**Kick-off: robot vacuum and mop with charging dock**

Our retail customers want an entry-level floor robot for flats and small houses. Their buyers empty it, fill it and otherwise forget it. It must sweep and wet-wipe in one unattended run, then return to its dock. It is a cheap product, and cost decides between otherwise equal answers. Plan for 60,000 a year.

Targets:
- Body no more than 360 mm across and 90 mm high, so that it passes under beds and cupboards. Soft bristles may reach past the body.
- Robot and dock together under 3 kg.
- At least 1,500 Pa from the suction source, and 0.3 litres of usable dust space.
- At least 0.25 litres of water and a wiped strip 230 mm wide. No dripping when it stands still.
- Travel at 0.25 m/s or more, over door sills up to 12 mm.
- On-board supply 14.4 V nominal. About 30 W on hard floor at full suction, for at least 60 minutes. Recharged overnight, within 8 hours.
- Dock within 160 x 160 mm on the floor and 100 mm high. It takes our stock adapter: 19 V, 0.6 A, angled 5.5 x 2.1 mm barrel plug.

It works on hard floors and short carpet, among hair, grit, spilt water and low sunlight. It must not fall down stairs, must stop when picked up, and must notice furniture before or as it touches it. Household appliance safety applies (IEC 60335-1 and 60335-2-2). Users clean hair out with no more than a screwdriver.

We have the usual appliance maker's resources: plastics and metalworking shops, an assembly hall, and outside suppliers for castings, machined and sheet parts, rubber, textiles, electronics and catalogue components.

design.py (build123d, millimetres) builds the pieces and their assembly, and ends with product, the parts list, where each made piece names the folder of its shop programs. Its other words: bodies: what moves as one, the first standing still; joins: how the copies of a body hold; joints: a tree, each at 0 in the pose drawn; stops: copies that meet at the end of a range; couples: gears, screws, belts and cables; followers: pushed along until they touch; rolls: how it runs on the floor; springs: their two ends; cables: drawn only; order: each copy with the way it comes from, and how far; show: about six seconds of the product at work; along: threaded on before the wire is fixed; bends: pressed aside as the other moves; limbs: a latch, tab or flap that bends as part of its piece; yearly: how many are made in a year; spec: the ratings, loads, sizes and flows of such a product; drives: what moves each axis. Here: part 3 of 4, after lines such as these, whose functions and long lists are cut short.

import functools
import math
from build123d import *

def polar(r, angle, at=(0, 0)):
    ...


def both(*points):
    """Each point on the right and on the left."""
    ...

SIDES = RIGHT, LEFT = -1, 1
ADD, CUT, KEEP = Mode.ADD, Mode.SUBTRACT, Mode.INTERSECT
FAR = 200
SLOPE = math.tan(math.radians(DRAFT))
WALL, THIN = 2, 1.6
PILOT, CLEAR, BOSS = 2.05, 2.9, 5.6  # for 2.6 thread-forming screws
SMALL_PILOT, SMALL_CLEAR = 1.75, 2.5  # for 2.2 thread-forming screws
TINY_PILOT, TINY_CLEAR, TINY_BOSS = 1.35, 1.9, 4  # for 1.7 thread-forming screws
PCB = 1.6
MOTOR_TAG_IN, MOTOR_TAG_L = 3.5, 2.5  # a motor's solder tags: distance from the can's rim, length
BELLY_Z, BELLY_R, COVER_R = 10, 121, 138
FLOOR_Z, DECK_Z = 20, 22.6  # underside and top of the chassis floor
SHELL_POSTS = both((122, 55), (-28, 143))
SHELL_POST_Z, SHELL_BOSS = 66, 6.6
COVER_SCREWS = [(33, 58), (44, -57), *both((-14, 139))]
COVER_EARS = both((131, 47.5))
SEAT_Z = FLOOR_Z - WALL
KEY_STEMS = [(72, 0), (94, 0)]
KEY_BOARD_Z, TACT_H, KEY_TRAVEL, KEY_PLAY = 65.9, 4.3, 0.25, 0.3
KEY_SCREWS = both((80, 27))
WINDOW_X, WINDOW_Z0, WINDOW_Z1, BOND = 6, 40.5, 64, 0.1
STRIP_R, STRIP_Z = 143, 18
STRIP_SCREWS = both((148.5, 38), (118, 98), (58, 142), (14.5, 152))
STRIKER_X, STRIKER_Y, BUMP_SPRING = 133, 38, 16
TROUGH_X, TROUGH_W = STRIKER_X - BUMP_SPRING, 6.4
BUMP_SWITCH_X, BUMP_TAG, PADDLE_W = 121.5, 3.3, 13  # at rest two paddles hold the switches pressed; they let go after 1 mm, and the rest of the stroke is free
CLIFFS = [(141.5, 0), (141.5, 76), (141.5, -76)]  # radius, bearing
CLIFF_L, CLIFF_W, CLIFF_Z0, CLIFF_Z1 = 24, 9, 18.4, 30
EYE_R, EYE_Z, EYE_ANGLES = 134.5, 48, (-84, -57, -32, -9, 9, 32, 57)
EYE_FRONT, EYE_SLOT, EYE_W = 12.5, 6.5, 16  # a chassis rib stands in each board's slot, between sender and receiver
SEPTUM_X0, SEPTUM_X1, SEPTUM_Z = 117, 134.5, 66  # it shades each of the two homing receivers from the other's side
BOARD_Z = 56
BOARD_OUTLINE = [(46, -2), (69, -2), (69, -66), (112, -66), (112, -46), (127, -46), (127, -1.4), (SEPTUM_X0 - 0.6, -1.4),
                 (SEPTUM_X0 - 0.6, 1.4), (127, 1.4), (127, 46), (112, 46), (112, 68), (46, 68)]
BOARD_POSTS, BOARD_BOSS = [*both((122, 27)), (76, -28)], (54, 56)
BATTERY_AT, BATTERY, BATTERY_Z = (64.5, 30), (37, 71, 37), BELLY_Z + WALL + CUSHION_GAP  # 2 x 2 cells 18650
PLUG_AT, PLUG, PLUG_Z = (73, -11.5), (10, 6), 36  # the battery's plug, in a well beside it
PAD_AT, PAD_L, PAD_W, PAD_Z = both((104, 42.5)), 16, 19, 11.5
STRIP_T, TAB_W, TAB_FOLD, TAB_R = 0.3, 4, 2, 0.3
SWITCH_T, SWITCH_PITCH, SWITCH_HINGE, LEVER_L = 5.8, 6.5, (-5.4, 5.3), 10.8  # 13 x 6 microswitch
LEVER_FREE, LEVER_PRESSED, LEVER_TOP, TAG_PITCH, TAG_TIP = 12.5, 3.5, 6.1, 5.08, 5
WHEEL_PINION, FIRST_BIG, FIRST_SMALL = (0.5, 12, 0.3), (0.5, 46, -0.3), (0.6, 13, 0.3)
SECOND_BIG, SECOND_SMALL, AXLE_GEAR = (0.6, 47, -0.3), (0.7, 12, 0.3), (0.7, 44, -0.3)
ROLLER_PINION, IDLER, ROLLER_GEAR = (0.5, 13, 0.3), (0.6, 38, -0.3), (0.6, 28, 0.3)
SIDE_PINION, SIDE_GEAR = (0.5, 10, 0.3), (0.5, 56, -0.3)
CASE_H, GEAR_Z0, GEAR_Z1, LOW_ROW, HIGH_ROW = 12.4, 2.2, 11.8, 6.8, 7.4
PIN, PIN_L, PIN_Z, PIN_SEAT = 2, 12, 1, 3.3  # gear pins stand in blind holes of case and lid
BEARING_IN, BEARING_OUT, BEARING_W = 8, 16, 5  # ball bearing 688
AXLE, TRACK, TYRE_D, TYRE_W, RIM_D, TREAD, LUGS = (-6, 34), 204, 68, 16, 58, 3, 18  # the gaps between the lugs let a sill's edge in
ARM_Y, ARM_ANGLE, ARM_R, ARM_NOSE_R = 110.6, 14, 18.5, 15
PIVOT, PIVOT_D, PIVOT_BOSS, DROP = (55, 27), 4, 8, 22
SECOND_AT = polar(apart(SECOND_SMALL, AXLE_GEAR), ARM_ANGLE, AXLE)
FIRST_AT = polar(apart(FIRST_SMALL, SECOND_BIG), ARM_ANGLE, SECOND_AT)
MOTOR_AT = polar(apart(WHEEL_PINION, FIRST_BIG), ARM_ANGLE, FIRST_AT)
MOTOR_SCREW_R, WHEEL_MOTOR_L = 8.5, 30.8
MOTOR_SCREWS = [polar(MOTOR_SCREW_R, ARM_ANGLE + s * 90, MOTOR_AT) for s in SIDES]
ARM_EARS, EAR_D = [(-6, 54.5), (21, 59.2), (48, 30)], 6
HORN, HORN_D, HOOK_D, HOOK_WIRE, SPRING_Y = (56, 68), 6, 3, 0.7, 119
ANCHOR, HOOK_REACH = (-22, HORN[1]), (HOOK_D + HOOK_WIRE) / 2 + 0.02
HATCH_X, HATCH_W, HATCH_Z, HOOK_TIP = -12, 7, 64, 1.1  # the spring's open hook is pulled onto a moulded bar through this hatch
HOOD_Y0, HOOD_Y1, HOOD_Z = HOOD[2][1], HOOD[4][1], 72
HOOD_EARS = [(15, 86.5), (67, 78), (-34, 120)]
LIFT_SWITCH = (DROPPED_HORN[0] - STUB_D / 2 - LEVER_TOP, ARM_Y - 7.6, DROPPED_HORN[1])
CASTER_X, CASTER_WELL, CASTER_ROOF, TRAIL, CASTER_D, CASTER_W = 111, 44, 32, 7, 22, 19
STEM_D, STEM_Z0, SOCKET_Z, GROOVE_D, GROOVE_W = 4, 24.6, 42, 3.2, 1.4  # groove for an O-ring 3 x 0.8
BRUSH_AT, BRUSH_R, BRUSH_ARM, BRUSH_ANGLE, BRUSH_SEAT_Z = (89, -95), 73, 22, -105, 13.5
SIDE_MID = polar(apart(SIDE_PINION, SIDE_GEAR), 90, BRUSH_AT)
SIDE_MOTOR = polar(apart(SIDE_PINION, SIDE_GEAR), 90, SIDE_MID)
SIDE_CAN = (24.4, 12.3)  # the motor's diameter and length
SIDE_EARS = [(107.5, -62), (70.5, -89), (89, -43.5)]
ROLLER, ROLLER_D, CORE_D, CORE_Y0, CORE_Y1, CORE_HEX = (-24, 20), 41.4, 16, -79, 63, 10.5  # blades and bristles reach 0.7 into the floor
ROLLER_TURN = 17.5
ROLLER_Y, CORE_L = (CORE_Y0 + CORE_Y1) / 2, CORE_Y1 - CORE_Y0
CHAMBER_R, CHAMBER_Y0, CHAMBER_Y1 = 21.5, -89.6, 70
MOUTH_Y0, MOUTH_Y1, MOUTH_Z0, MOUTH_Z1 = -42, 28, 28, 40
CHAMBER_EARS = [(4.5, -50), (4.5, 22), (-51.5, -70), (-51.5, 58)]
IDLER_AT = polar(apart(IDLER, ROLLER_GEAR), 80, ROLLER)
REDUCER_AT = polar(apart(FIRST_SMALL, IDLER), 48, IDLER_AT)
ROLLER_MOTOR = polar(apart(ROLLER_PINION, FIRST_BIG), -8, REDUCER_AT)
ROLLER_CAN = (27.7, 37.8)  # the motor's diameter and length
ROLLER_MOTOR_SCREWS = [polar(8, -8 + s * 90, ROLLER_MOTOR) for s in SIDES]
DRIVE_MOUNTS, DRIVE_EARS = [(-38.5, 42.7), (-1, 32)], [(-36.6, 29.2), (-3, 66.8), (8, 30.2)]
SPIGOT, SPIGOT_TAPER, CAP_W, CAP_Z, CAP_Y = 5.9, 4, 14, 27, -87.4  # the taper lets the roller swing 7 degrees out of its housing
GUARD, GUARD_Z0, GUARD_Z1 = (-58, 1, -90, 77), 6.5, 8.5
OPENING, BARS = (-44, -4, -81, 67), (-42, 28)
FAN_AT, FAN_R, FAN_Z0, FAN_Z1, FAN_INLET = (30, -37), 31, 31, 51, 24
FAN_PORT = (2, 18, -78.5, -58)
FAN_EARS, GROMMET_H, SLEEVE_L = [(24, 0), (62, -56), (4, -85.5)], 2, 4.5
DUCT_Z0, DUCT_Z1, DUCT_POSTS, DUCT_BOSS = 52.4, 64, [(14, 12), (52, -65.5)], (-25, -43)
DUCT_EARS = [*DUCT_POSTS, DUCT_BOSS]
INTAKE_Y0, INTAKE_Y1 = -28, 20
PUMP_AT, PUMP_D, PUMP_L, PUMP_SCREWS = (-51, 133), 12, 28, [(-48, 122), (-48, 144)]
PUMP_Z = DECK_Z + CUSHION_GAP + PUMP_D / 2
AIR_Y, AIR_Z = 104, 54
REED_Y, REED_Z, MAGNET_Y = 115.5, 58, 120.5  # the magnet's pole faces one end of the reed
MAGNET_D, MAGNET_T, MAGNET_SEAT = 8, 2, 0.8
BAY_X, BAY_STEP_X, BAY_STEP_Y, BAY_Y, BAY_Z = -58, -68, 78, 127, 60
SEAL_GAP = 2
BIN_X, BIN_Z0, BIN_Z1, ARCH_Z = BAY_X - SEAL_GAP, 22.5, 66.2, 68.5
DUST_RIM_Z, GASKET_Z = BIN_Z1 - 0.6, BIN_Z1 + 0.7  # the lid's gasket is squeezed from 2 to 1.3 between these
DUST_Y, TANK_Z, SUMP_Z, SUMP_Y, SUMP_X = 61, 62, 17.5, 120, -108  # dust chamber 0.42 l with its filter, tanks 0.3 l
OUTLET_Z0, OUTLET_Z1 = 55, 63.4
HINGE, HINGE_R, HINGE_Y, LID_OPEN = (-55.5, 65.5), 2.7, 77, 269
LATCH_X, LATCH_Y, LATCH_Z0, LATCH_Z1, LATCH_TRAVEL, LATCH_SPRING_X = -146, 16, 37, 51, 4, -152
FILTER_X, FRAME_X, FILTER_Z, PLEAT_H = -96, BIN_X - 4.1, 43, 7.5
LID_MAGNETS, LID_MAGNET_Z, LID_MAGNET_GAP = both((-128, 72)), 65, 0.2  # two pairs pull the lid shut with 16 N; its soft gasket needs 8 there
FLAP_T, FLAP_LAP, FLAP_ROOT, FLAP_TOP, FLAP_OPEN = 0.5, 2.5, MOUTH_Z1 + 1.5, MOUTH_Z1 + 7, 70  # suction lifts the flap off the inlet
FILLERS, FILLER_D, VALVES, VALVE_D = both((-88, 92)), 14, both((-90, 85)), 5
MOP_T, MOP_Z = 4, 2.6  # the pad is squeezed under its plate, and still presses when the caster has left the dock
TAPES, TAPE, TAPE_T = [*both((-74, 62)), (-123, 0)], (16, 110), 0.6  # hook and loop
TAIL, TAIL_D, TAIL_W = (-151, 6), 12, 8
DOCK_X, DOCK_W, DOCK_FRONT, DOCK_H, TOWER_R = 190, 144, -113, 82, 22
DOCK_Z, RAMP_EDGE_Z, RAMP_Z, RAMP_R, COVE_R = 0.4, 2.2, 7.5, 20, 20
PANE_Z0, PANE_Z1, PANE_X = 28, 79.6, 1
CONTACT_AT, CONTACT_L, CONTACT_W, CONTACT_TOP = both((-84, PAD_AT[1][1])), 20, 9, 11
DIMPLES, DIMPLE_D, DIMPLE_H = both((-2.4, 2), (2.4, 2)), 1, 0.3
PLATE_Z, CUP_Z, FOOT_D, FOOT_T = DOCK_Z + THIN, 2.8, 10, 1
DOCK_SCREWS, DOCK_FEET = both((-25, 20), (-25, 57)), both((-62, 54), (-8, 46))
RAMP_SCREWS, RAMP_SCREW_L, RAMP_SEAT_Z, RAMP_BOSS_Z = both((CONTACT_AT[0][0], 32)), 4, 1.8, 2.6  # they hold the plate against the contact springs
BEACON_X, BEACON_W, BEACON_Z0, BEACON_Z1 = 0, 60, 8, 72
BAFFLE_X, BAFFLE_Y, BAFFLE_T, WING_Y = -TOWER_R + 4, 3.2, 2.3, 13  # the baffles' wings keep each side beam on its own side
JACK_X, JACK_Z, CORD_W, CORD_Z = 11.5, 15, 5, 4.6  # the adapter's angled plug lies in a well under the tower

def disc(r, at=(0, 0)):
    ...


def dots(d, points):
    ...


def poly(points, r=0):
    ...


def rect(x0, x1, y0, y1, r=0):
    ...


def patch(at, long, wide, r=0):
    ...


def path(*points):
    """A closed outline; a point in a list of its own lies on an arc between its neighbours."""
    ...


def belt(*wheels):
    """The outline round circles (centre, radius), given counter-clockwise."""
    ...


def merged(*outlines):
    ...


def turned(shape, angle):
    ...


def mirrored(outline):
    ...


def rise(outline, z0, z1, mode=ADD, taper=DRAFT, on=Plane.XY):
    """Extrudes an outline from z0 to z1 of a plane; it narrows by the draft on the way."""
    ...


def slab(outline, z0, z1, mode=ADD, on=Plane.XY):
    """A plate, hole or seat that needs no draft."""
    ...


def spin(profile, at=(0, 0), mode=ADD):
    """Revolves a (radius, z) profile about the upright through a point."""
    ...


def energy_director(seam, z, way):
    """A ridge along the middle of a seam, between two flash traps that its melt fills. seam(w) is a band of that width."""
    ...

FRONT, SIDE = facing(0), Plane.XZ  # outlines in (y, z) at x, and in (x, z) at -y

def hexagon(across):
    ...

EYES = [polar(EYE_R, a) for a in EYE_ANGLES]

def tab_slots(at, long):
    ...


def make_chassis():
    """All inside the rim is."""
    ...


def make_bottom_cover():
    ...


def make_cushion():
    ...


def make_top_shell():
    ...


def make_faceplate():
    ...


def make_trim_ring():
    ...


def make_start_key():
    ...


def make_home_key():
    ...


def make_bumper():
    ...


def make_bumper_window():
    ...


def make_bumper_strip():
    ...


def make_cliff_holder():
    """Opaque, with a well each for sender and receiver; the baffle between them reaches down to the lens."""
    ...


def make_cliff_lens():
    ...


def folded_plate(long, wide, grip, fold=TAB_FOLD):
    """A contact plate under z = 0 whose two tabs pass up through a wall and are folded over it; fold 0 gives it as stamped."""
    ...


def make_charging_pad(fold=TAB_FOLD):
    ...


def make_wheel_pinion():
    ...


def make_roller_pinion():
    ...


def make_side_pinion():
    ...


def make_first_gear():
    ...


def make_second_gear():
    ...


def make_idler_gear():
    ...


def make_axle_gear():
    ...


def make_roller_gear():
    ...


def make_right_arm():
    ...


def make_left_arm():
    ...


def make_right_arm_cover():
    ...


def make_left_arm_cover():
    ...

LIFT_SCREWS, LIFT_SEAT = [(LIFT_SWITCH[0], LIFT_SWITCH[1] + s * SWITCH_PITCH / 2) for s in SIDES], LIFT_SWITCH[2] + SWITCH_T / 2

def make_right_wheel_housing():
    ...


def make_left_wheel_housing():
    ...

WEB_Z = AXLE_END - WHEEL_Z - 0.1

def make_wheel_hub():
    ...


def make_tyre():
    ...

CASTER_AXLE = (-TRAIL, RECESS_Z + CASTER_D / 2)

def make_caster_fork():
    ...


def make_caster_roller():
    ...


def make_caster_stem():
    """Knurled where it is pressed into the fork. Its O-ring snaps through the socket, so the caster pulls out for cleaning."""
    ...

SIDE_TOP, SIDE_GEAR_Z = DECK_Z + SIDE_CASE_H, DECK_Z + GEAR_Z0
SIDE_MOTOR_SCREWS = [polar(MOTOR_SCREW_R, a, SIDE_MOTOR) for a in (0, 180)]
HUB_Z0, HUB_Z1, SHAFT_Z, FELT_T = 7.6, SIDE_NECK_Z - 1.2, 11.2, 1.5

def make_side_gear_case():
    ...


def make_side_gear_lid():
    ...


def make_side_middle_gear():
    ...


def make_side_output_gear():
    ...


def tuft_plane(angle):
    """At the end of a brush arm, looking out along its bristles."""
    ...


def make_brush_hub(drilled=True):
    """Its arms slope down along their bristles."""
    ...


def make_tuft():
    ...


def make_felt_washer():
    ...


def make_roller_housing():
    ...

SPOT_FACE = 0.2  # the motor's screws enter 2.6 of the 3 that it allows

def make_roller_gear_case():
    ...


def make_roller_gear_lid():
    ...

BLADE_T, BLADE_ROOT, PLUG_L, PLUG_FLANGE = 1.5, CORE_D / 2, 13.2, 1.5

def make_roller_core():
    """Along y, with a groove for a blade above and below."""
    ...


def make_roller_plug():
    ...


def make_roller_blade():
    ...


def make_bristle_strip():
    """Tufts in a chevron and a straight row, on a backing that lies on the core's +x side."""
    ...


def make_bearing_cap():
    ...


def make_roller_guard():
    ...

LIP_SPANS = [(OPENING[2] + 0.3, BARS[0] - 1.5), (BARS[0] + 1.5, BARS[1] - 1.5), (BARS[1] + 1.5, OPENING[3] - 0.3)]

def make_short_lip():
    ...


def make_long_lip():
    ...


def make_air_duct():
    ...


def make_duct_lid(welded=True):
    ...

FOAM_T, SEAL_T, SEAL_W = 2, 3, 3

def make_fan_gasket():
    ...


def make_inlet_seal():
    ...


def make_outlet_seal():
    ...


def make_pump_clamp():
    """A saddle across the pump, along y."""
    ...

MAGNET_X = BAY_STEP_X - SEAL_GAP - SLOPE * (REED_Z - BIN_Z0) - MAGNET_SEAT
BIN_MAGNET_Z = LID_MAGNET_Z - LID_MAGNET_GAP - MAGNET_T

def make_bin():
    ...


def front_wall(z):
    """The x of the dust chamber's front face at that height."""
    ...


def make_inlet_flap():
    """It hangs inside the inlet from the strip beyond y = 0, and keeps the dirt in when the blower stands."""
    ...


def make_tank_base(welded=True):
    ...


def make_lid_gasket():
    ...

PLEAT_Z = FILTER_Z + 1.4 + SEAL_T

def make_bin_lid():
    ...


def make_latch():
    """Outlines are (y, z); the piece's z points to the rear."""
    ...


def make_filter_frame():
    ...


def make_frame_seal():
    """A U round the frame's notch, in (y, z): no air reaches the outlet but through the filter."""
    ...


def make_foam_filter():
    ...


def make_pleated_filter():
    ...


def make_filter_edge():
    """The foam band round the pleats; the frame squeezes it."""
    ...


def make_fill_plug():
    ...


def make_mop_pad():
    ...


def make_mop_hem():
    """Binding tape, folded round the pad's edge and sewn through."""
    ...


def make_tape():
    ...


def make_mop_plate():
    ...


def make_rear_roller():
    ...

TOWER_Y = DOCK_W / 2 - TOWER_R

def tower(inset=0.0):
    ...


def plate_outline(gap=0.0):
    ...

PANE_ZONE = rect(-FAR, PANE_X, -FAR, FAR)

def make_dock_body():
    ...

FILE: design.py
def make_dock_window():
    lean = SLOPE * (PANE_Z0 + 2)
    with BuildPart() as p:
        rise(tower(lean), PANE_Z0, PANE_Z1)
        rise(tower(lean + WALL), PANE_Z0, PANE_Z1, CUT)
        rise(PANE_ZONE, PANE_Z1, PANE_Z0, KEEP)
    return p.part


LAMP_SLOT = patch((0, 0), 1.6, 6, 0.7)


def make_dock_cap(welded=True):
    lean = SLOPE * (PANE_Z1 + 2)
    with BuildPart() as p:
        slab(tower(lean - 0.1), PANE_Z1, DOCK_H)
        fillet(p.edges().group_by(Axis.Z)[-1], 0.8)
        slab(tower(lean + WALL + 0.1) - tower(lean + WALL + 1.4), PANE_Z1, PANE_Z1 - 3)
        rise(mirrored(patch((BEACON_X + PCB / 2, BEACON_W / 3), 10, 1.4)), PANE_Z1, BEACON_Z1 + 0.05)  # they hold the board down
        slab(LAMP_SLOT, PANE_Z1, DOCK_H, CUT)
        if not welded:
            energy_director(lambda w: (tower(lean + (WALL - w) / 2) - tower(lean + (WALL + w) / 2)) & rect(PANE_X + 1, FAR, -FAR, FAR), PANE_Z1, -1)
    return p.part


def cord_way(skin=0.0, mode=CUT):
    """The plug's well, and a channel from it to the notch on each side."""
    r, bend = CORD_W / 2 + skin, (JACK_X, TOWER_Y - 4)
    channel = mirrored(merged(belt(((JACK_X, 0), r), (bend, r)), belt((bend, r), ((-1, DOCK_W / 2), r))))
    with BuildPart(mode=Mode.PRIVATE) as way:
        rise(channel, DOCK_Z, CORD_Z + skin)
        rise(patch((JACK_X, 0), 12 + 2 * skin, 48 + 2 * skin, 2 + skin), DOCK_Z, JACK_Z + skin)
        if skin == THIN:
            rise(plate_outline(0.1), DOCK_Z, JACK_Z + skin, KEEP)
    add(way.part, mode=mode)


def make_dock_plate():
    """With the guides of the beacon board, the baffles of its beams and the pegs of the contact springs."""
    with BuildPart() as p:
        slab(plate_outline(), DOCK_Z, PLATE_Z)
        edge = BEACON_W / 2
        rise(mirrored(rect(BEACON_X - 2.4, BEACON_X + PCB + 2.4, edge - 3, edge + 2.2)), PLATE_Z, 30)
        rise(rect(BEACON_X - 0.25, BEACON_X + PCB + 0.25, -edge - 0.3, edge + 0.3), 30, BEACON_Z0, CUT, 0.5)
        x, y, back = BAFFLE_X + BAFFLE_T, BAFFLE_Y + BAFFLE_T, BEACON_X - 2
        baffle = poly([(BAFFLE_X, BAFFLE_Y), (back, BAFFLE_Y), (back, y), (x, y), (x, WING_Y), (BAFFLE_X, WING_Y)], 1)
        rise(mirrored(baffle), PLATE_Z, WINDOW_Z1 - 6, taper=0.5)
        slab(dots(3, CONTACT_AT), PLATE_Z, PLATE_Z + 3)
        rise(dots(8, DOCK_SCREWS), PLATE_Z, CUP_Z + 1.4)  # cups that sink the screw heads
        rise(dots(5.4, DOCK_SCREWS), DOCK_Z, CUP_Z, CUT)
        slab(dots(CLEAR, DOCK_SCREWS), CUP_Z, CUP_Z + 1.4, CUT)
        rise(dots(6.4, RAMP_SCREWS), PLATE_Z, RAMP_BOSS_Z)
        rise(dots(3.8, RAMP_SCREWS), DOCK_Z, RAMP_SEAT_Z, CUT)
        slab(dots(TINY_CLEAR, RAMP_SCREWS), RAMP_SEAT_Z, RAMP_BOSS_Z, CUT)
        slab(dots(FOOT_D + 0.4, DOCK_FEET), DOCK_Z, FOOT_T, CUT)
        cord_way(THIN, ADD)
        cord_way()
        slab(dots(8.1, [(JACK_X, 0)]), JACK_Z, JACK_Z + THIN, CUT)  # 5.5 x 2.1 panel socket
    return p.part


def make_dock_foot():
    with BuildPart() as p:
        slab(disc(FOOT_D / 2), 0, FOOT_T)
    return p.part


CONTACT_SINK, FLANGE_T = 0.3, 1.1
CARRIER_Z0, CARRIER_Z1 = PLATE_Z + CONTACT_SINK, PAD_Z - 2 * STRIP_T - DIMPLE_H
CONTACT_RISE = round(RAMP_Z - WALL - CARRIER_Z0 - FLANGE_T, 1)


def carrier_room(skin=0.0):
    return patch((0, 0), CONTACT_TOP + 2.4 + 2 * skin, CONTACT_W - 2.6 + 2 * skin, 0.5)


def make_contact_carrier():
    with BuildPart() as p:
        rise(patch((0, 0), CONTACT_L, CONTACT_W, 0.6), CARRIER_Z0 + FLANGE_T, CARRIER_Z1)
        slab(poly([(-CONTACT_L / 2 - 1, 0), (CONTACT_L / 2 + 1, 0), (CONTACT_L / 2 + 1, RAMP_Z - 2),
                   (CONTACT_TOP / 2 + 2, CARRIER_Z1), (-CONTACT_TOP / 2 - 2, CARRIER_Z1), (-CONTACT_L / 2 - 1, RAMP_Z - 2)]), -FAR, FAR, KEEP, SIDE)
        slab(patch((0, 0), CONTACT_L + 3, CONTACT_W + 3, 1), CARRIER_Z0, CARRIER_Z0 + FLANGE_T)
        rise(carrier_room(), CARRIER_Z0, CARRIER_Z1 - 1.2, CUT)
        slab(tab_slots((0, 0), CONTACT_TOP), CARRIER_Z0, CARRIER_Z1, CUT)
        slab(rect(0, CONTACT_L, -1.2, 1.2), CARRIER_Z0, CARRIER_Z0 + 2.2, CUT)  # way out for the lead
    return p.part

def make_dock_contact(fold=TAB_FOLD):
    """Four dimples bear on the robot's pad."""
    r = DIMPLE_D / 2
    with BuildPart() as p:
        add(folded_plate(CONTACT_TOP, CONTACT_W - 1, 1.2, fold))
        for at in DIMPLES:
            for z, mode in ((-STRIP_T, ADD), (0, CUT)):
                spin(poly([(0, z), (r + DIMPLE_H, z), (r, z - DIMPLE_H), (0, z - DIMPLE_H)]), at, mode)
    return p.part


# ---------------------------------------------------------------- boards
BOARDS = {  # outline, screw holes
    "main": (BOARD_OUTLINE, [*BOARD_POSTS, BOARD_BOSS]),
    "key": ([(62, -32), (104, -32), (104, 32), (62, 32)], KEY_SCREWS),
    "rim": ([(-4, -EYE_W / 2), (EYE_FRONT, -EYE_W / 2), (EYE_FRONT, -1.1), (EYE_SLOT - 0.6, -1.1), (EYE_SLOT - 0.6, 1.1), (EYE_FRONT, 1.1), (EYE_FRONT, EYE_W / 2), (-4, EYE_W / 2)], [(0, 0)]),
    "cliff": ([(-5, -13), (5, -13), (5, 13), (-5, 13)], []),
    "beacon": ([(-BEACON_W / 2, BEACON_Z0), (BEACON_W / 2, BEACON_Z0), (BEACON_W / 2, BEACON_Z1), (-BEACON_W / 2, BEACON_Z1)], []),
}


def make_board(name):
    outline, screws = BOARDS[name]
    with BuildPart() as p:
        slab(poly(outline, 1), 0, PCB)
        if screws:
            slab(dots(SMALL_CLEAR, screws), 0, PCB, CUT)
    return p.part


BUMP_TAGS, TAG_HOLE = both((BUMP_SWITCH_X + BUMP_TAG, STRIKER_Y)), 1.3


def make_main_board():
    with BuildPart() as p:
        add(make_board("main"))
        slab(dots(TAG_HOLE, [(x, y + k * TAG_PITCH) for x, y in BUMP_TAGS for k in (-1, 0, 1)]), 0, PCB, CUT)  # plated, for the bump switches
    return p.part


def make_key_board():
    return make_board("key")


def make_rim_sensor_board():
    return make_board("rim")


def make_cliff_board():
    return make_board("cliff")


def make_beacon_board():
    return make_board("beacon")


# ---------------------------------------------------------------- springs and bought parts
SPRINGS = {  # wire, outside, active coils, free length, fitted length
    "wheel": (HOOK_WIRE, 6, 70, 59, HORN[0] - ANCHOR[0] + 2 * HOOK_REACH),  # 7.6 N with its initial tension: 5.1 at the tyre, so the robot stays on its stops as it pulls
    "bumper": (0.45, 6, 8, 20, BUMP_SPRING),
    "latch": (0.5, 5.4, 9, 19, LATCH_Z0 - BIN_Z0),
    "contact": (0.4, 4.6, 6, 11, CARRIER_Z1 - 1.2 - PLATE_Z),
}
INITIAL_TENSION = 2.3  # N, wound into the wheel's spring


def make_tube(outside, bore, z0, z1):
    with BuildPart() as p:
        slab(disc(outside / 2) - disc(bore / 2), z0, z1)
    return p.part


def make_spring(name):
    wire, outside, _, _, fitted = SPRINGS[name]
    return make_tube(outside, outside - 2 * wire, 0, fitted)


def make_wheel_spring():
    wire, outside, _, _, fitted = SPRINGS["wheel"]
    r = (outside - wire) / 2
    with BuildPart() as p:
        slab(disc(outside / 2) - disc(outside / 2 - wire), 1.7 * r, fitted - 1.7 * r)
        with Locations(*[Location((0, 0, z), (90, 0, 0)) for z in (r, fitted - r)]):
            Torus(r, wire / 2)
        slab(rect(0, outside, -outside, outside), HOOK_TIP, 1.7 * r, CUT)
        slab(disc(outside), 0, fitted, KEEP)
    return p.part


def make_bumper_spring():
    return make_spring("bumper")


def make_latch_spring():
    return make_spring("latch")


def make_contact_spring():
    return make_spring("contact")


def make_screw(d, long, tapping=True):
    """Pan head with a cross recess."""
    head, high, tip = (0.95 * d, 0.83 * d, (0.1 * d, 0.8 * d)) if tapping else (d, 0.8 * d, (0.38 * d, 0.12 * d))
    with BuildPart() as p:
        spin(path((0, -long), (tip[0], -long), (d / 2, tip[1] - long), (d / 2, 0), (head, 0), (head, high / 2), [(0.86 * head, 0.82 * high)], (0.62 * head, high), (0, high)))
        slab(merged(patch((0, 0), d, d / 4), patch((0, 0), d / 4, d)), high, high * 0.4, CUT)
    return p.part


def make_pin(d, long):
    with BuildPart() as p:
        slab(disc(d / 2), 0, long)
        chamfer(p.edges().filter_by(GeomType.CIRCLE), d / 10)
    return p.part


def make_o_ring():
    with BuildPart() as p:
        Torus(1.9, 0.4)
    return p.part


def make_motor(d, long, boss, boss_h, shaft, pitch_r, thread):
    """A brushed motor's can behind z = 0, with two tapped holes on x and two tags."""
    with BuildPart() as p:
        slab(disc(d / 2), 0, -long)
        fillet(p.edges().filter_by(GeomType.CIRCLE), 0.8)
        slab(disc(boss / 2), 0, boss_h)
        slab(mirrored(patch((0, d / 2 - MOTOR_TAG_IN), 2.4, 0.4)), -long, -long - MOTOR_TAG_L)
        slab(disc(shaft / 2 + 0.02), boss_h, -long, CUT)
        slab(dots(thread, [(-pitch_r, 0), (pitch_r, 0)]), 0, -3, CUT)
    return p.part


def make_shaft(d, z0, z1):
    with BuildPart() as p:
        slab(disc(d / 2), z0, z1)
    return p.part


def make_rotor(d, z0, z1):
    """A motor's shaft; its end is knurled for the pinion."""
    with BuildPart() as p:
        slab(disc(d / 2), z0, z1)
        slab(disc(d / 2 + 0.01), 2.2, z1)
    return p.part


def make_encoder():
    """Hall board on the motor's tags, with its six-pin socket."""
    with BuildPart() as p:
        slab(disc(12) - merged(disc(2), mirrored(patch((0, 8.7), 2.4, 0.4))), 0, -PCB)
        slab(rect(7, 10.4, -5, 5), -PCB, -PCB - 3.4)
        slab(dots(2.6, [polar(8.5, a) for a in (135, 225)]), -PCB, -PCB - 1.4)
    return p.part


def make_switch_case(angled=False):
    """With straight solder tags, or with right-angle pins for a board that it lies on."""
    tags = [k * TAG_PITCH for k in (-1, 0, 1)]
    with BuildPart() as p:
        slab(rect(-6.4, 6.4, -1.5, 5, 0.4), -SWITCH_T / 2, SWITCH_T / 2)
        if angled:
            slab(merged(*[rect(x - 0.45, x + 0.45, -BUMP_TAG - 0.25, -1.5) for x in tags]), -0.25, 0.25)
            slab(merged(*[patch((x, -BUMP_TAG), 0.9, 0.5) for x in tags]), 0, -SWITCH_T / 2 - PCB - 1.4)
        else:
            slab(merged(*[rect(x - 0.25, x + 0.25, -TAG_TIP, -1.5) for x in tags]), -0.6, 0.6)
        slab(dots(2, [(s * SWITCH_PITCH / 2, 0) for s in SIDES]), -SWITCH_T, SWITCH_T, CUT)
        slab(dots(1.3, [SWITCH_HINGE]), -1.7, 1.7, CUT)
    return p.part


def make_switch_lever():
    with BuildPart() as p:
        slab(merged(disc(0.6), rect(0, LEVER_L, -0.15, 0.15)), -1.6, 1.6)
    return p.part


def make_tact_switch():
    with BuildPart() as p:
        slab(patch((0, 0), 6, 6, 0.4), 0, 3.5)
        slab(disc(1.8), 3.5, 2 - KEY_TRAVEL, CUT)
    return p.part


def make_blower_case():
    x0, x1, y0, y1 = FAN_PORT
    with BuildPart() as p:
        slab(merged(disc(FAN_R, FAN_AT), rect(x0 - 2.5, x1 + 2.5, y0 - 2, FAN_AT[1] - 6, 3)), FAN_Z0, FAN_Z1)
        for at in FAN_EARS:
            slab(belt((at, 4.2), (FAN_AT if at[1] > y0 else (x0 + 6, y0 + 6), 6)), FAN_Z0, FAN_Z0 + 2)
        slab(disc(15, FAN_AT), FAN_Z0, FAN_Z0 - 7)
        slab(merged(disc(FAN_R - 2, FAN_AT), rect(x0, x1, y0, FAN_AT[1] - 8, 2)), FAN_Z0 + 2, FAN_Z1 - 2, CUT)
        slab(merged(disc(FAN_INLET / 2, FAN_AT), rect(*FAN_PORT, 2)), FAN_Z1 - 2, FAN_Z1, CUT)
        slab(merged(dots(3.1, [FAN_AT]), dots(4.6, FAN_EARS)), FAN_Z0 - 5, FAN_Z0 + 2, CUT)
    return p.part


def make_impeller():
    with BuildPart() as p:
        slab(disc(1.5), FAN_Z0 - 4.9, FAN_Z0 + 7)
        slab(disc(24), FAN_Z0 + 3, FAN_Z0 + 4.5)
        vane = path(polar(9, 0), [polar(17, 22)], polar(23.8, 52), polar(23.8, 49), [polar(17, 18)], polar(9, -7))
        slab(merged(*[turned(vane, 40 * k) for k in range(9)]), FAN_Z0 + 4.5, FAN_Z1 - 3)
    return p.part


def make_grommet():
    with BuildPart() as p:
        spin(poly([(1.75, 0), (3.7, 0), (3.7, GROMMET_H), (2.3, GROMMET_H), (2.3, GROMMET_H + 2), (3.7, GROMMET_H + 2), (3.7, GROMMET_H + 3), (1.75, GROMMET_H + 3)]))
    return p.part


def make_battery():
    with BuildPart() as p:
        slab(rect(-BATTERY[0] / 2, BATTERY[0] / 2, 0, BATTERY[2], 9), -BATTERY[1] / 2, BATTERY[1] / 2, on=SIDE)
    return p.part


def make_battery_plug():
    """A three-way plug in its panel socket, which has a flange and two sprung ears."""
    x = PLUG[0] / 2
    with BuildPart() as p:
        slab(patch((0, 0), *PLUG), -12, 10)
        slab(patch((0, 0), PLUG[0] + 2, PLUG[1] + 2), -1, 0)
        for s in SIDES:
            slab(poly([(s * x, WALL + 0.05), (s * (x + 0.5), WALL + 0.05), (s * x, WALL + 3)]), -1.5, 1.5, on=SIDE)
            slab(patch((s * (x - 1.4), 0), 1, PLUG[1]), 0, 9, CUT)
    return p.part


def make_reed_switch():
    with BuildPart() as p:
        slab(patch((0, 0), 14, 3.5, 0.4), 0, 3)
    return p.part


def make_pump():
    with BuildPart() as p:
        slab(disc(PUMP_D / 2), -PUMP_L / 2, PUMP_L / 2 - 4)
        slab(disc(1.5), PUMP_L / 2 - 4, PUMP_L / 2)
    return p.part


def make_coupling():
    """A silicone nozzle along z, grooved for the bay's wall; its lip seals on the tank's air valve."""
    with BuildPart() as p:
        spin(poly([(1, -2.1), (3, -2.1), (4, -1), (4, 0.3), (2.7, 0.3), (2.7, 1.95), (4, 1.95), (4, 3), (1.6, 3), (1.6, 6), (1, 6)]))
    return p.part


def make_valve():
    r = VALVE_D / 2
    with BuildPart() as p:
        spin(poly([(1.2, WALL + 1), (r + 1.2, WALL + 1), (r + 1.2, WALL), (r + 0.25, WALL), (r + 0.25, 0), (r + 0.6, 0), (r - 0.3, -1), (1, -5), (0.3, -5)]))
    return p.part


def make_jack():
    with BuildPart() as p:
        spin(poly([(0, -13), (3.25, -13), (3.25, -8), (4, -8), (4, 0), (5, 0), (5, 2), (2.8, 2), (2.8, -7), (1, -7), (1, 1), (0, 1)]))
    return p.part


def make_jack_nut():
    with BuildPart() as p:
        slab(hexagon(13) - disc(4), 0, 4)
    return p.part


# ---------------------------------------------------------------- places
def up(at, z, turn=0):
    return Location((*at, z), (0, 0, turn))


def down(at, z, turn=0):
    return up(at, z, turn) * Location((0, 0, 0), (180, 0, 0))


def across(side, at, y, turn=0):
    """At a side-view point, y out from the middle, with z pointing outboard."""
    return Plane((at[0], side * y, at[1]), x_dir=(polar(1, turn)[0], 0, polar(1, turn)[1]), z_dir=(0, side, 0)).location


def inward(side, at, y):
    return across(side, at, y) * Location((0, 0, 0), (180, 0, 0))


def along_x(x, y, z, way=1):
    return Plane((x, y, z), x_dir=(0, way, 0), z_dir=(way, 0, 0)).location


def meshed(gear, turn, at, other, other_at):
    """How far the other gear is turned so that a gap meets this gear's tooth."""
    line = math.degrees(math.atan2(other_at[1] - at[1], other_at[0] - at[0]))
    return line + 180 + ((line - turn) * gear[1] + 180) / other[1]


def lever(place, lift):
    return place * up(SWITCH_HINGE, 0, lift)


def ratio(driver, follower):
    return -driver[1] / follower[1]


ORIGIN, DOCK, O = Location(), Location((DOCK_X, 0, 0)), (0, 0)
SECOND_TURN = meshed(AXLE_GEAR, 0, AXLE, SECOND_SMALL, SECOND_AT)
FIRST_TURN = meshed(SECOND_BIG, SECOND_TURN, SECOND_AT, FIRST_SMALL, FIRST_AT)
PINION_TURN = meshed(FIRST_BIG, FIRST_TURN, FIRST_AT, WHEEL_PINION, MOTOR_AT)
IDLER_TURN = meshed(ROLLER_GEAR, ROLLER_TURN, ROLLER, IDLER, IDLER_AT)
REDUCER_TURN = meshed(IDLER, IDLER_TURN, IDLER_AT, FIRST_SMALL, REDUCER_AT)
ROLLER_PINION_TURN = meshed(FIRST_BIG, REDUCER_TURN, REDUCER_AT, ROLLER_PINION, ROLLER_MOTOR)
MIDDLE_TURN = meshed(SIDE_GEAR, BRUSH_ANGLE, BRUSH_AT, SIDE_PINION, SIDE_MID)
SIDE_PINION_TURN = meshed(SIDE_GEAR, MIDDLE_TURN, SIDE_MID, SIDE_PINION, SIDE_MOTOR)
WHEEL_MOTORS = [across(s, MOTOR_AT, ARM_Y, ARM_ANGLE + 90) for s in SIDES]
ROLLER_MOTOR_PLACE = across(LEFT, ROLLER_MOTOR, CHAMBER_Y1, 82)
SIDE_MOTOR_PLACE = down(SIDE_MOTOR, SIDE_TOP + THIN)
ROLLER_PLACE = Location((ROLLER[0], ROLLER_Y, ROLLER[1]), (0, -ROLLER_TURN, 0))
LIFT_SWITCHES = [Plane((LIFT_SWITCH[0], s * LIFT_SWITCH[1], LIFT_SWITCH[2]), x_dir=(0, s, 0), z_dir=(0, 0, -s)).location for s in SIDES]
BUMP_SWITCHES = [up((BUMP_SWITCH_X, s * STRIKER_Y), BOARD_Z + PCB + SWITCH_T / 2, 90) for s in SIDES]
LIP_PLACES = [Plane((OPENING[0] - 2, y0, GUARD_Z1), x_dir=(1, 0, -1), z_dir=(1, 0, 1)).location for y0, _ in LIP_SPANS]
AIR_VALVE_X = BAY_STEP_X - SEAL_GAP - WALL - SLOPE * (AIR_Z - BIN_Z0)
REED_X = BAY_STEP_X + 2.2 - SLOPE * (REED_Z - DECK_Z)
BEACON_PLACE = along_x(BEACON_X + PCB, 0, 0, -1)
FLAP_PLACE = Plane((front_wall(FLAP_ROOT), (MOUTH_Y0 + MOUTH_Y1) / 2, FLAP_ROOT), x_dir=(0, -1, 0), z_dir=(-1, 0, SLOPE)).location
SOCKETS = {
    "battery": ((53, 12.5), 0), "roller": ((50, 21), 90), "pump": ((50, 32), 90), "left wheel": ((62, 64), 0), "right wheel": ((82, -62), 0), "side brush": ((97, -62), 0),
    "fan": ((73, -44), 90), "pads": ((117, -17), 90), "keys": ((97.7, 63.5), 0), "cliff 1": ((117, 17), 90), "cliff 2": ((90.5, 37.5), 0), "cliff 3": ((90.5, -36.5), 0),
    "eye 1": ((81, -36.5), 0), "eye 2": ((100, -36.5), 0), "eye 3": ((108.5, -51.5), 90), "eye 4": ((123.5, -17), 90), "eye 5": ((123.5, 17), 90), "eye 6": ((100, 37.5), 0), "eye 7": ((81, 37.5), 0),
}
HOMING = [((SEPTUM_X0 - 1, s * 5.4), 0) for s in SIDES] + [((106.5, s * 61), s * 32) for s in SIDES]  # receivers for the dock's beams: place and bearing
KEY_SOCKET, RIM_LEAD, CLIFF_LEAD = (95, 27.3), (0, 5.8), (0, 9.4)
DOCK_LEAD_Y, DOCK_LEAD_Z, SUPPLY_Z, BEAM_Z = 20, 14, 32, 52

if __name__ == "__main__":
    screws = {size: make_screw(*size) for size in ((1.7, RAMP_SCREW_L), (1.7, 10), (2.2, 6), (2.2, 8), (2.6, 8), (2.6, 10), (2.6, 18), (2, 4, False), (2.5, 4, False))}
    first_gear, second_gear, axle_gear, wheel_pinion, hub, tyre = make_first_gear(), make_second_gear(), make_axle_gear(), make_wheel_pinion(), make_wheel_hub(), make_tyre()
    gear_pin, cushion, valve = make_pin(PIN, PIN_L), make_cushion(), make_valve()
    inner_ring, outer_ring = make_tube(10.6, BEARING_IN, 0, BEARING_W), make_tube(BEARING_OUT, 11, 0, BEARING_W)
    wheel_motor = make_motor(24.4, WHEEL_MOTOR_L, 6.4, 1.5, 2, MOTOR_SCREW_R, 2)
    switch_case, switch_lever, tuft, strip, blade, plug = make_switch_case(), make_switch_lever(), make_tuft(), make_bristle_strip(), make_roller_blade(), make_roller_plug()
    holder, lens, cliff_board, rim_board = make_cliff_holder(), make_cliff_lens(), make_cliff_board(), make_rim_sensor_board()
    magnet = make_shaft(MAGNET_D, 0, MAGNET_T)
    bearing_z = THIN - BEARING_W
    assembly = Compound(children=[
        ORIGIN * make_chassis(),  # Chassis-1
        ORIGIN * make_bottom_cover(),  # Bottom cover-1
        ORIGIN * make_top_shell(),  # Top shell-1
        ORIGIN * make_faceplate(),  # Faceplate-1
        ORIGIN * make_trim_ring(),  # Trim ring-1
        *[down(at, SHELL_POST_Z - 2) * screws[2.6, 8] for at in SHELL_POSTS],  # Shell screw
        *[down(at, SEAT_Z) * screws[2.6, 8] for at in COVER_SCREWS],  # Cover screw
        *[down(at, SEAT_Z + 0.1) * screws[2.6, 8] for at in COVER_EARS],  # Cover screw
        *[up(at, PAD_Z) * make_charging_pad() for at in PAD_AT],  # Charging pad
        ORIGIN * make_start_key(),  # Start key-1
        ORIGIN * make_home_key(),  # Home key-1
        up(O, KEY_BOARD_Z) * make_key_board(),  # Key board-1
        *[up(at, KEY_BOARD_Z + PCB) * make_tact_switch() for at in KEY_STEMS],  # Key switch
        *[up(at, KEY_BOARD_Z + PCB) * make_shaft(3.5, 2, TACT_H) for at in KEY_STEMS],  # Key plunger
        *[down(at, KEY_BOARD_Z) * screws[2.2, 6] for at in KEY_SCREWS],  # Key board screw
        ORIGIN * make_bumper(),  # Bumper-1
        ORIGIN * make_bumper_window(),  # Bumper window-1
        ORIGIN * make_bumper_strip(),  # Bumper strip-1
        *[down(at, STRIP_Z + 0.6) * screws[2.2, 6] for at in STRIP_SCREWS],  # Strip screw
        *[along_x(TROUGH_X, s * STRIKER_Y, DECK_Z + 3) * make_bumper_spring() for s in SIDES],  # Bumper spring
        up(O, BOARD_Z) * make_main_board(),  # Main board-1
        *[up(at, BOARD_Z + PCB) * screws[2.2, 6] for at in (*BOARD_POSTS, BOARD_BOSS)],  # Board screw
        *[place * make_switch_case(angled=True) for place in BUMP_SWITCHES],  # Bump switch
        *[lever(place, LEVER_PRESSED) * make_switch_lever() for place in BUMP_SWITCHES],  # Bump lever
        *[place * switch_case for place in LIFT_SWITCHES],  # Microswitch
        *[lever(place, LEVER_FREE) * switch_lever for place in LIFT_SWITCHES],  # Switch lever
        *[down((x, s * y), LIFT_SEAT - SWITCH_T) * screws[1.7, 10] for s in SIDES for x, y in LIFT_SCREWS],  # Switch screw
        *[up(at, EYE_Z, a) * rim_board for at, a in zip(EYES, EYE_ANGLES)],  # Rim sensor board
        *[up(at, EYE_Z + PCB) * screws[2.2, 6] for at in EYES],  # Sensor screw
        *[up(polar(r, a), 0, a) * holder for r, a in CLIFFS],  # Cliff holder
        *[up(polar(r, a), CLIFF_Z0, a) * lens for r, a in CLIFFS],  # Cliff lens
        *[down(polar(r, a), CLIFF_Z1 + PCB, a) * cliff_board for r, a in CLIFFS],  # Cliff board
        up(BATTERY_AT, BATTERY_Z) * make_battery(),  # Battery-1
        up(PLUG_AT, PLUG_Z) * make_battery_plug(),  # Battery plug-1
        *[up((BATTERY_AT[0], BATTERY_AT[1] + s * 22), BELLY_Z + WALL) * cushion for s in SIDES],  # Cushion
        up((PUMP_AT[0] - 2, PUMP_AT[1]), DECK_Z) * cushion,  # Cushion-3
        ORIGIN * make_right_wheel_housing(),  # Right wheel housing-1
        ORIGIN * make_left_wheel_housing(),  # Left wheel housing-1
        *[up((x, s * y), DECK_Z + 2) * screws[2.6, 8] for s in SIDES for x, y in HOOD_EARS],  # Housing screw
        across(RIGHT, O, ARM_Y) * make_right_arm(),  # Right arm-1
        across(LEFT, O, ARM_Y) * make_left_arm(),  # Left arm-1
        across(RIGHT, O, ARM_Y) * make_right_arm_cover(),  # Right arm cover-1
        across(LEFT, O, ARM_Y) * make_left_arm_cover(),  # Left arm cover-1
        *[across(s, at, ARM_Y + CASE_H + THIN) * screws[2.2, 8] for s in SIDES for at in ARM_EARS],  # Arm screw
        *[across(s, PIVOT, HOOD_Y0 - 0.5) * make_pin(PIVOT_D, 60) for s in SIDES],  # Pivot pin
        *[Plane((ANCHOR[0] - HOOK_REACH, s * SPRING_Y, HORN[1]), x_dir=(0, 0, 1), z_dir=(1, 0, 0)).location * make_wheel_spring() for s in SIDES],  # Wheel spring
        *[place * wheel_motor for place in WHEEL_MOTORS],  # Wheel motor
        *[place * make_rotor(2, -WHEEL_MOTOR_L - 4.7, 8) for place in WHEEL_MOTORS],  # Wheel motor shaft
        *[place * up(O, -WHEEL_MOTOR_L) * make_encoder() for place in WHEEL_MOTORS],  # Encoder
        *[place * up(O, -WHEEL_MOTOR_L - 4.6) * make_tube(11, 1.98, 0, 2.4) for place in WHEEL_MOTORS],  # Encoder magnet
        *[across(s, at, ARM_Y + THIN) * screws[2, 4, False] for s in SIDES for at in MOTOR_SCREWS],  # Motor screw
        *[across(s, MOTOR_AT, ARM_Y + GEAR_Z0 - 0.2, PINION_TURN) * wheel_pinion for s in SIDES],  # Wheel pinion
        *[across(s, at, ARM_Y + PIN_Z) * gear_pin for s in SIDES for at in (FIRST_AT, SECOND_AT)],  # Gear pin
        *[across(s, FIRST_AT, ARM_Y, FIRST_TURN) * first_gear for s in SIDES],  # First gear
        *[across(s, SECOND_AT, ARM_Y, SECOND_TURN) * second_gear for s in SIDES],  # Second gear
        *[across(s, AXLE, ARM_Y) * axle_gear for s in SIDES],  # Axle gear
        *[across(s, AXLE, ARM_Y + bearing_z) * inner_ring for s in SIDES],  # Inner ring
        *[across(s, AXLE, ARM_Y + bearing_z) * outer_ring for s in SIDES],  # Outer ring
        *[across(s, AXLE, TRACK / 2) * hub for s in SIDES],  # Wheel hub
        *[across(s, AXLE, TRACK / 2) * tyre for s in SIDES],  # Tyre
        *[inward(s, AXLE, TRACK / 2 + WEB_Z - WALL) * screws[2.6, 10] for s in SIDES],  # Wheel screw
        up((CASTER_X, 0), 0) * make_caster_fork(),  # Caster fork-1
        up((CASTER_X, 0), STEM_Z0) * make_caster_stem(),  # Caster stem-1
        up((CASTER_X, 0), SOCKET_Z + 0.4) * make_o_ring(),  # Caster ring-1
        across(LEFT, (CASTER_X - TRAIL, CASTER_AXLE[1]), 0) * make_caster_roller(),  # Caster roller-1
        across(LEFT, (CASTER_X - TRAIL, CASTER_AXLE[1]), -15) * make_pin(3, 30),  # Caster axle-1
        ORIGIN * make_side_gear_case(),  # Side gear case-1
        ORIGIN * make_side_gear_lid(),  # Side gear lid-1
        *[up(at, SIDE_TOP + THIN) * screws[2.6, 18] for at in SIDE_EARS],  # Side drive screw
        SIDE_MOTOR_PLACE * make_motor(*SIDE_CAN, 6, 1.2, 2, MOTOR_SCREW_R, 2),  # Side motor-1
        SIDE_MOTOR_PLACE * make_rotor(2, -12, 8),  # Side motor shaft-1
        *[down(at, SIDE_TOP) * screws[2, 4, False] for at in SIDE_MOTOR_SCREWS],  # Motor screw
        up(SIDE_MOTOR, SIDE_GEAR_Z + 3.2, SIDE_PINION_TURN) * make_side_pinion(),  # Side pinion-1
        up(SIDE_MID, DECK_Z) * gear_pin,  # Side gear pin-1
        up(SIDE_MID, SIDE_GEAR_Z, MIDDLE_TURN) * make_side_middle_gear(),  # Side middle gear-1
        up(BRUSH_AT, SIDE_GEAR_Z, BRUSH_ANGLE) * make_side_output_gear(),  # Side output gear-1
        up(BRUSH_AT, HUB_Z1) * make_felt_washer(),  # Felt washer-1
        up(BRUSH_AT, 0, BRUSH_ANGLE) * make_brush_hub(),  # Brush hub-1
        *[up(BRUSH_AT, 0, BRUSH_ANGLE) * tuft_plane(120 * k).location * tuft for k in range(3)],  # Bristle tuft
        down(BRUSH_AT, SHAFT_Z - THIN) * screws[2.2, 8],  # Brush screw-1
        ORIGIN * make_roller_housing(),  # Roller housing-1
        *[up(at, DECK_Z + 2) * screws[2.6, 8] for at in CHAMBER_EARS],  # Housing screw
        across(LEFT, O, CHAMBER_Y1) * make_roller_gear_case(),  # Roller gear case-1
        across(LEFT, O, CHAMBER_Y1) * make_roller_gear_lid(),  # Roller gear lid-1
        *[across(LEFT, at, CHAMBER_Y1 + THIN) * screws[2.2, 8] for at in DRIVE_MOUNTS],  # Roller drive screw
        *[across(LEFT, at, CHAMBER_Y1 + CASE_H + THIN) * screws[2.2, 8] for at in DRIVE_EARS],  # Roller drive screw
        ROLLER_MOTOR_PLACE * make_motor(*ROLLER_CAN, 10, 2, 2.3, 8, 2.5),  # Roller motor-1
        ROLLER_MOTOR_PLACE * make_rotor(2.3, -37, 12),  # Roller motor shaft-1
        *[across(LEFT, at, CHAMBER_Y1 + THIN - SPOT_FACE) * screws[2.5, 4, False] for at in ROLLER_MOTOR_SCREWS],  # Roller motor screw
        across(LEFT, ROLLER_MOTOR, CHAMBER_Y1 + GEAR_Z0, ROLLER_PINION_TURN) * make_roller_pinion(),  # Roller pinion-1
        *[across(LEFT, at, CHAMBER_Y1 + PIN_Z) * gear_pin for at in (REDUCER_AT, IDLER_AT)],  # Gear pin
        across(LEFT, REDUCER_AT, CHAMBER_Y1, REDUCER_TURN) * first_gear,  # First gear-3
        across(LEFT, IDLER_AT, CHAMBER_Y1, IDLER_TURN) * make_idler_gear(),  # Idler gear-1
        across(LEFT, ROLLER, CHAMBER_Y1, ROLLER_TURN) * make_roller_gear(),  # Roller gear-1
        across(LEFT, ROLLER, CHAMBER_Y1 + bearing_z) * inner_ring,  # Inner ring-3
        across(LEFT, ROLLER, CHAMBER_Y1 + bearing_z) * outer_ring,  # Outer ring-3
        ROLLER_PLACE * make_roller_core(),  # Roller core-1
        *[ROLLER_PLACE * inward(s, O, CORE_L / 2) * plug for s in SIDES],  # Roller plug
        *[ROLLER_PLACE * Plane((s * BLADE_T / 2, 0, s * BLADE_ROOT), x_dir=(0, 0, s), z_dir=(-s, 0, 0)).location * blade for s in SIDES],  # Roller blade
        *[ROLLER_PLACE * Location((0, 0, 0), (0, a, 0)) * strip for a in (0, 180)],  # Bristle strip
        across(LEFT, ROLLER, CAP_Y + 2.4) * make_pin(3, 18),  # Roller pin-1
        across(LEFT, ROLLER, CAP_Y + 3) * make_tube(4.3, 3, 0, 3),  # Cap inner ring-1
        across(LEFT, ROLLER, CAP_Y + 3) * make_tube(7, 4.7, 0, 3),  # Cap outer ring-1
        across(LEFT, ROLLER, CAP_Y) * make_bearing_cap(),  # Bearing cap-1
        ORIGIN * make_roller_guard(),  # Roller guard-1
        *[place * make_short_lip() for place in LIP_PLACES[::2]],  # Short lip
        LIP_PLACES[1] * make_long_lip(),  # Long lip-1

        ORIGIN * make_blower_case(),  # Blower-1
        up(FAN_AT, 0) * make_impeller(),  # Impeller-1
        *[up(at, FAN_Z0 - GROMMET_H) * make_grommet() for at in FAN_EARS],  # Grommet
        *[up(at, FAN_Z0 - GROMMET_H) * make_tube(3.5, 2.7, 0, SLEEVE_L) for at in FAN_EARS],  # Grommet sleeve
        *[up(at, FAN_Z0 - GROMMET_H + SLEEVE_L) * screws[2.6, 10] for at in FAN_EARS],  # Blower screw
        up(O, FAN_Z1) * make_fan_gasket(),  # Fan gasket-1
        ORIGIN * make_air_duct(),  # Air duct-1
        ORIGIN * make_duct_lid(),  # Duct lid-1
        *[up(at, DUCT_Z0 + THIN) * screws[2.6, 8] for at in DUCT_EARS],  # Duct screw
        along_x(*PUMP_AT, PUMP_Z) * make_pump(),  # Pump-1
        up((PUMP_SCREWS[0][0], PUMP_AT[1]), PUMP_Z) * make_pump_clamp(),  # Pump clamp-1
        *[up(at, PUMP_Z + WALL) * screws[2.6, 8] for at in PUMP_SCREWS],  # Pump screw
        along_x(BAY_STEP_X, AIR_Y, AIR_Z) * make_coupling(),  # Air coupling-1
        along_x(REED_X, REED_Y, REED_Z) * make_reed_switch(),  # Reed switch-1
        ORIGIN * make_bin(),  # Bin-1
        ORIGIN * make_tank_base(),  # Tank base-1
        ORIGIN * make_bin_lid(),  # Bin lid-1
        up(O, GASKET_Z - FOAM_T) * make_lid_gasket(),  # Lid gasket-1
        along_x(MAGNET_X, MAGNET_Y, REED_Z) * magnet,  # Bin magnet-1
        *[up(at, z) * magnet for z in (BIN_MAGNET_Z, LID_MAGNET_Z) for at in LID_MAGNETS],  # Lid magnet
        FLAP_PLACE * make_inlet_flap(),  # Inlet flap-1
        *[across(s, HINGE, HINGE_Y - 6) * make_pin(PIN, 10) for s in SIDES],  # Hinge pin
        along_x(LATCH_X, 0, 0, -1) * make_latch(),  # Latch-1
        up((LATCH_SPRING_X, 0), BIN_Z0) * make_latch_spring(),  # Latch spring-1
        ORIGIN * make_filter_frame(),  # Filter frame-1
        along_x(FRAME_X - 0.1, 0, 0) * make_frame_seal(),  # Frame seal-1
        up(O, FILTER_Z + 1.4) * make_foam_filter(),  # Foam filter-1
        up(O, PLEAT_Z) * make_pleated_filter(),  # Pleated filter-1
        up(O, PLEAT_Z) * make_filter_edge(),  # Filter edge-1
        along_x(BIN_X - 0.1, (MOUTH_Y0 + MOUTH_Y1) / 2, (MOUTH_Z0 + MOUTH_Z1) / 2) * make_inlet_seal(),  # Inlet seal-1
        along_x(BIN_X - 0.4, (INTAKE_Y0 + INTAKE_Y1) / 2, (OUTLET_Z0 + OUTLET_Z1) / 2) * make_outlet_seal(),  # Outlet seal-1
        *[up(at, TANK_Z + WALL) * make_fill_plug() for at in FILLERS],  # Fill plug
        *[up(at, SUMP_Z) * valve for at in VALVES],  # Drip valve
        along_x(AIR_VALVE_X, AIR_Y, AIR_Z) * valve,  # Air valve-1
        ORIGIN * make_mop_plate(),  # Mop plate-1
        up(O, 0.1) * make_mop_pad(),  # Mop pad-1
        ORIGIN * make_mop_hem(),  # Mop hem-1
        *[up(at, MOP_Z) * make_tape() for at in TAPES],  # Hook tape
        *[up(at, MOP_Z - TAPE_T) * make_tape() for at in TAPES],  # Loop tape
        across(LEFT, TAIL, 0) * make_rear_roller(),  # Rear roller-1
        across(LEFT, TAIL, -7) * make_pin(PIN, 14),  # Rear roller pin-1
        DOCK * make_dock_body(),  # Dock body-1
        DOCK * make_dock_window(),  # Dock window-1
        DOCK * make_dock_cap(),  # Dock cap-1
        DOCK * make_dock_plate(),  # Dock plate-1
        *[DOCK * down(at, CUP_Z) * screws[2.6, 8] for at in DOCK_SCREWS],  # Dock screw
        *[DOCK * down(at, RAMP_SEAT_Z) * screws[1.7, RAMP_SCREW_L] for at in RAMP_SCREWS],  # Ramp screw
        *[DOCK * up(at, 0) * make_dock_foot() for at in DOCK_FEET],  # Dock foot
        DOCK * BEACON_PLACE * make_beacon_board(),  # Beacon board-1
        DOCK * down((JACK_X, 0), JACK_Z) * make_jack(),  # Supply socket-1
        DOCK * up((JACK_X, 0), JACK_Z + THIN, 30) * make_jack_nut(),  # Socket nut-1
        *[DOCK * up(at, 0) * make_contact_carrier() for at in CONTACT_AT],  # Contact carrier
        *[DOCK * down(at, CARRIER_Z1) * make_dock_contact() for at in CONTACT_AT],  # Dock contact
        *[DOCK * up(at, PLATE_Z) * make_contact_spring() for at in CONTACT_AT],  # Contact spring
    ])


# ---------------------------------------------------------------- product
X, Y, Z, BACK, DOWN = [1, 0, 0], [0, 1, 0], [0, 0, 1], [-1, 0, 0], [0, 0, -1]
BLACK, WHITE, SMOKED, NATURAL = "black plastic", "#e9e9e9 plastic", "#4a4c50 plastic", "#eeeade plastic"
POM = "acetal (POM)"
BLOWER = "brushless blower motor 14.4 V 20 W, 2000 Pa, with driver, PWM input and speed output"
HEPA = "pleated HEPA filter with foam edge, 119 x 29.5 x 7.5"
BUMP_SWITCH = "subminiature microswitch with lever and right-angle pins, 13 x 6, 0.25 N"
AWAY, CASSETTE_OUT = 300, 215
MOTOR_LEAD, SENSOR_LEAD, BATTERY_LEAD, SIGNAL_PITCH = "red black", "red white black yellow", "black white red", 1.5
HANDS = [("right", RIGHT, 1), ("left", LEFT, 2)]


def made(material, finish, *names, **words):
    return {name: {"folder": name.lower().replace(" ", "_"), "material": material, "finish": finish, **words} for name in names}


def bought(what, *names, **words):
    return {name: {"bought": what, **words} for name in names}


def motor_unit(name, what, grams, thread, pitch, r):
    holes = [{"male": False, "d": thread, "pitch": pitch, "from": [s * r, 0, 0], "to": [s * r, 0, -3]} for s in SIDES]
    return {**bought(what, name, material="steel", finish="zinc steel", grams=grams, threads=holes), **bought(what, name + " shaft", material="steel", finish="steel", grams=round(grams / 55, 1))}


def copies(name, first, last=None):
    return [f"{name}-{k}" for k in range(first, (last or first) + 1)]


def nth(name, k, each):
    """The k-th lot of so many copies."""
    return copies(name, (k - 1) * each + 1, k * each)


def put(names, way=None, travel=30, **words):
    return {"put": [names] if isinstance(names, str) else names, **({"from": way, "travel": travel} if way else {}), **words}


def group(name, *steps):
    return {"group": name, "steps": list(steps)}


def hinge(name, on, at, axis, **words):
    return {"name": name, "type": "hinge", "on": on, "moves": name, "at": list(at), "axis": axis, **words}


def slide(name, on, at, axis, travel, **words):
    return {"name": name, "type": "slide", "on": on, "moves": name, "at": list(at), "axis": axis, "range": travel, **words}


def xz(point, y):
    return [point[0], y, point[1]]


def gearing(follows, drive, driver, follower, *between):
    return {"follows": follows, "drive": drive, "ratio": ratio(driver, follower), "between": list(between)}


def wheel_steps(hand, s, k):
    out, back, title = [0, s, 0], [0, -s, 0], hand.title()
    return [
        group(f"{hand} wheel", put(f"Wheel hub-{k}"), put(f"Tyre-{k}", in_place="poured")),
        group(f"{hand} drive", put(f"{title} arm-1"), put([f"Inner ring-{k}", f"Outer ring-{k}"], out), put([f"Wheel motor-{k}", f"Wheel motor shaft-{k}"], back, 45),
              put(nth("Motor screw", k, 2), out), put(f"Wheel pinion-{k}", out), put(f"Encoder-{k}", back), put(f"Encoder magnet-{k}", back), put(nth("Gear pin", k, 2), out),
              put(f"First gear-{k}", out), put(f"Axle gear-{k}", out), put(f"Second gear-{k}", out), put(f"Wheel spring-{k}", out), put(f"{title} arm cover-1", out),
              put(nth("Arm screw", k, 3), out), put(f"@{hand} wheel", back, 50), put(f"Wheel screw-{k}", back)),
        group(f"{hand} module", put(f"{title} wheel housing-1"), put([f"Microswitch-{k}", f"Switch lever-{k}"], DOWN, 60), put(nth("Switch screw", k, 2), DOWN, 60),
              put(f"@{hand} drive", path=[[-0.8, 0, 0], [0, 0, -60]]), put(f"Pivot pin-{k}", out, 65)),  # the spring is then hooked on through the hatch
        put(f"@{hand} module", Z, 80), put(nth("Housing screw", k, 3), Z, 60),
    ]


def cable(d, finish, *points, bodies=()):
    """A lead through points; each heads from its neighbour before to its neighbour after."""
    ways = [(Vector(b) - Vector(p)).normalized() + (Vector(p) - Vector(a)).normalized() if a != p != b else Vector(b) - Vector(a)
            for a, p, b in zip([points[0], *points], points, [*points[1:], points[-1]])]
    return {"d": d, "finish": finish + " rubber", "through": [[bodies[k] if k < len(bodies) else "chassis", list(p), list(way.normalized())] for k, (p, way) in enumerate(zip(points, ways))]}


def cores(colours, d, apart_by, *points, bodies=(), socket=None, spare=0, tails=None):
    """The cores of one lead, side by side, or first each along its own tail; in a signal socket they take its pins in their order, and spare ones come last."""
    colours = colours.split()
    places = [k - (len(colours) - 1) / 2 for k in range(len(colours))]
    return [cable(d, colour, *tail, *[tuple(Vector(p) + Vector(apart_by) * k) for p in points], *(to_socket(socket, (k - spare / 2) * SIGNAL_PITCH) if socket else []), bodies=bodies)
            for k, colour, tail in zip(places, colours, tails or [()] * len(colours))]


def motor_tails(place, d, long):
    """One from each of a motor's two tags."""
    return [[tuple((place * Pos(0, s * (d / 2 - MOTOR_TAG_IN), -long - MOTOR_TAG_L - back)).position) for back in (0, 2)] for s in (LEFT, RIGHT)]


def lift_tails(s):
    """From a lift switch's normally closed tag and its common one, so that a broken core reads as a hanging wheel."""
    x, y, z = LIFT_SWITCH
    return [[(x - TAG_TIP, s * (y + tag), z), (x - TAG_TIP - back, s * (y + tag - 2), z)] for tag, back in ((TAG_PITCH, 2.5), (-TAG_PITCH, 1))]


def to_socket(name, aside=0):
    """Down into a socket of the main board, aside from its middle toward its last pin."""
    at, turn = SOCKETS[name]
    return [(*polar(aside, turn, at), z) for z in (BOARD_Z + 10, BOARD_Z + PCB)]
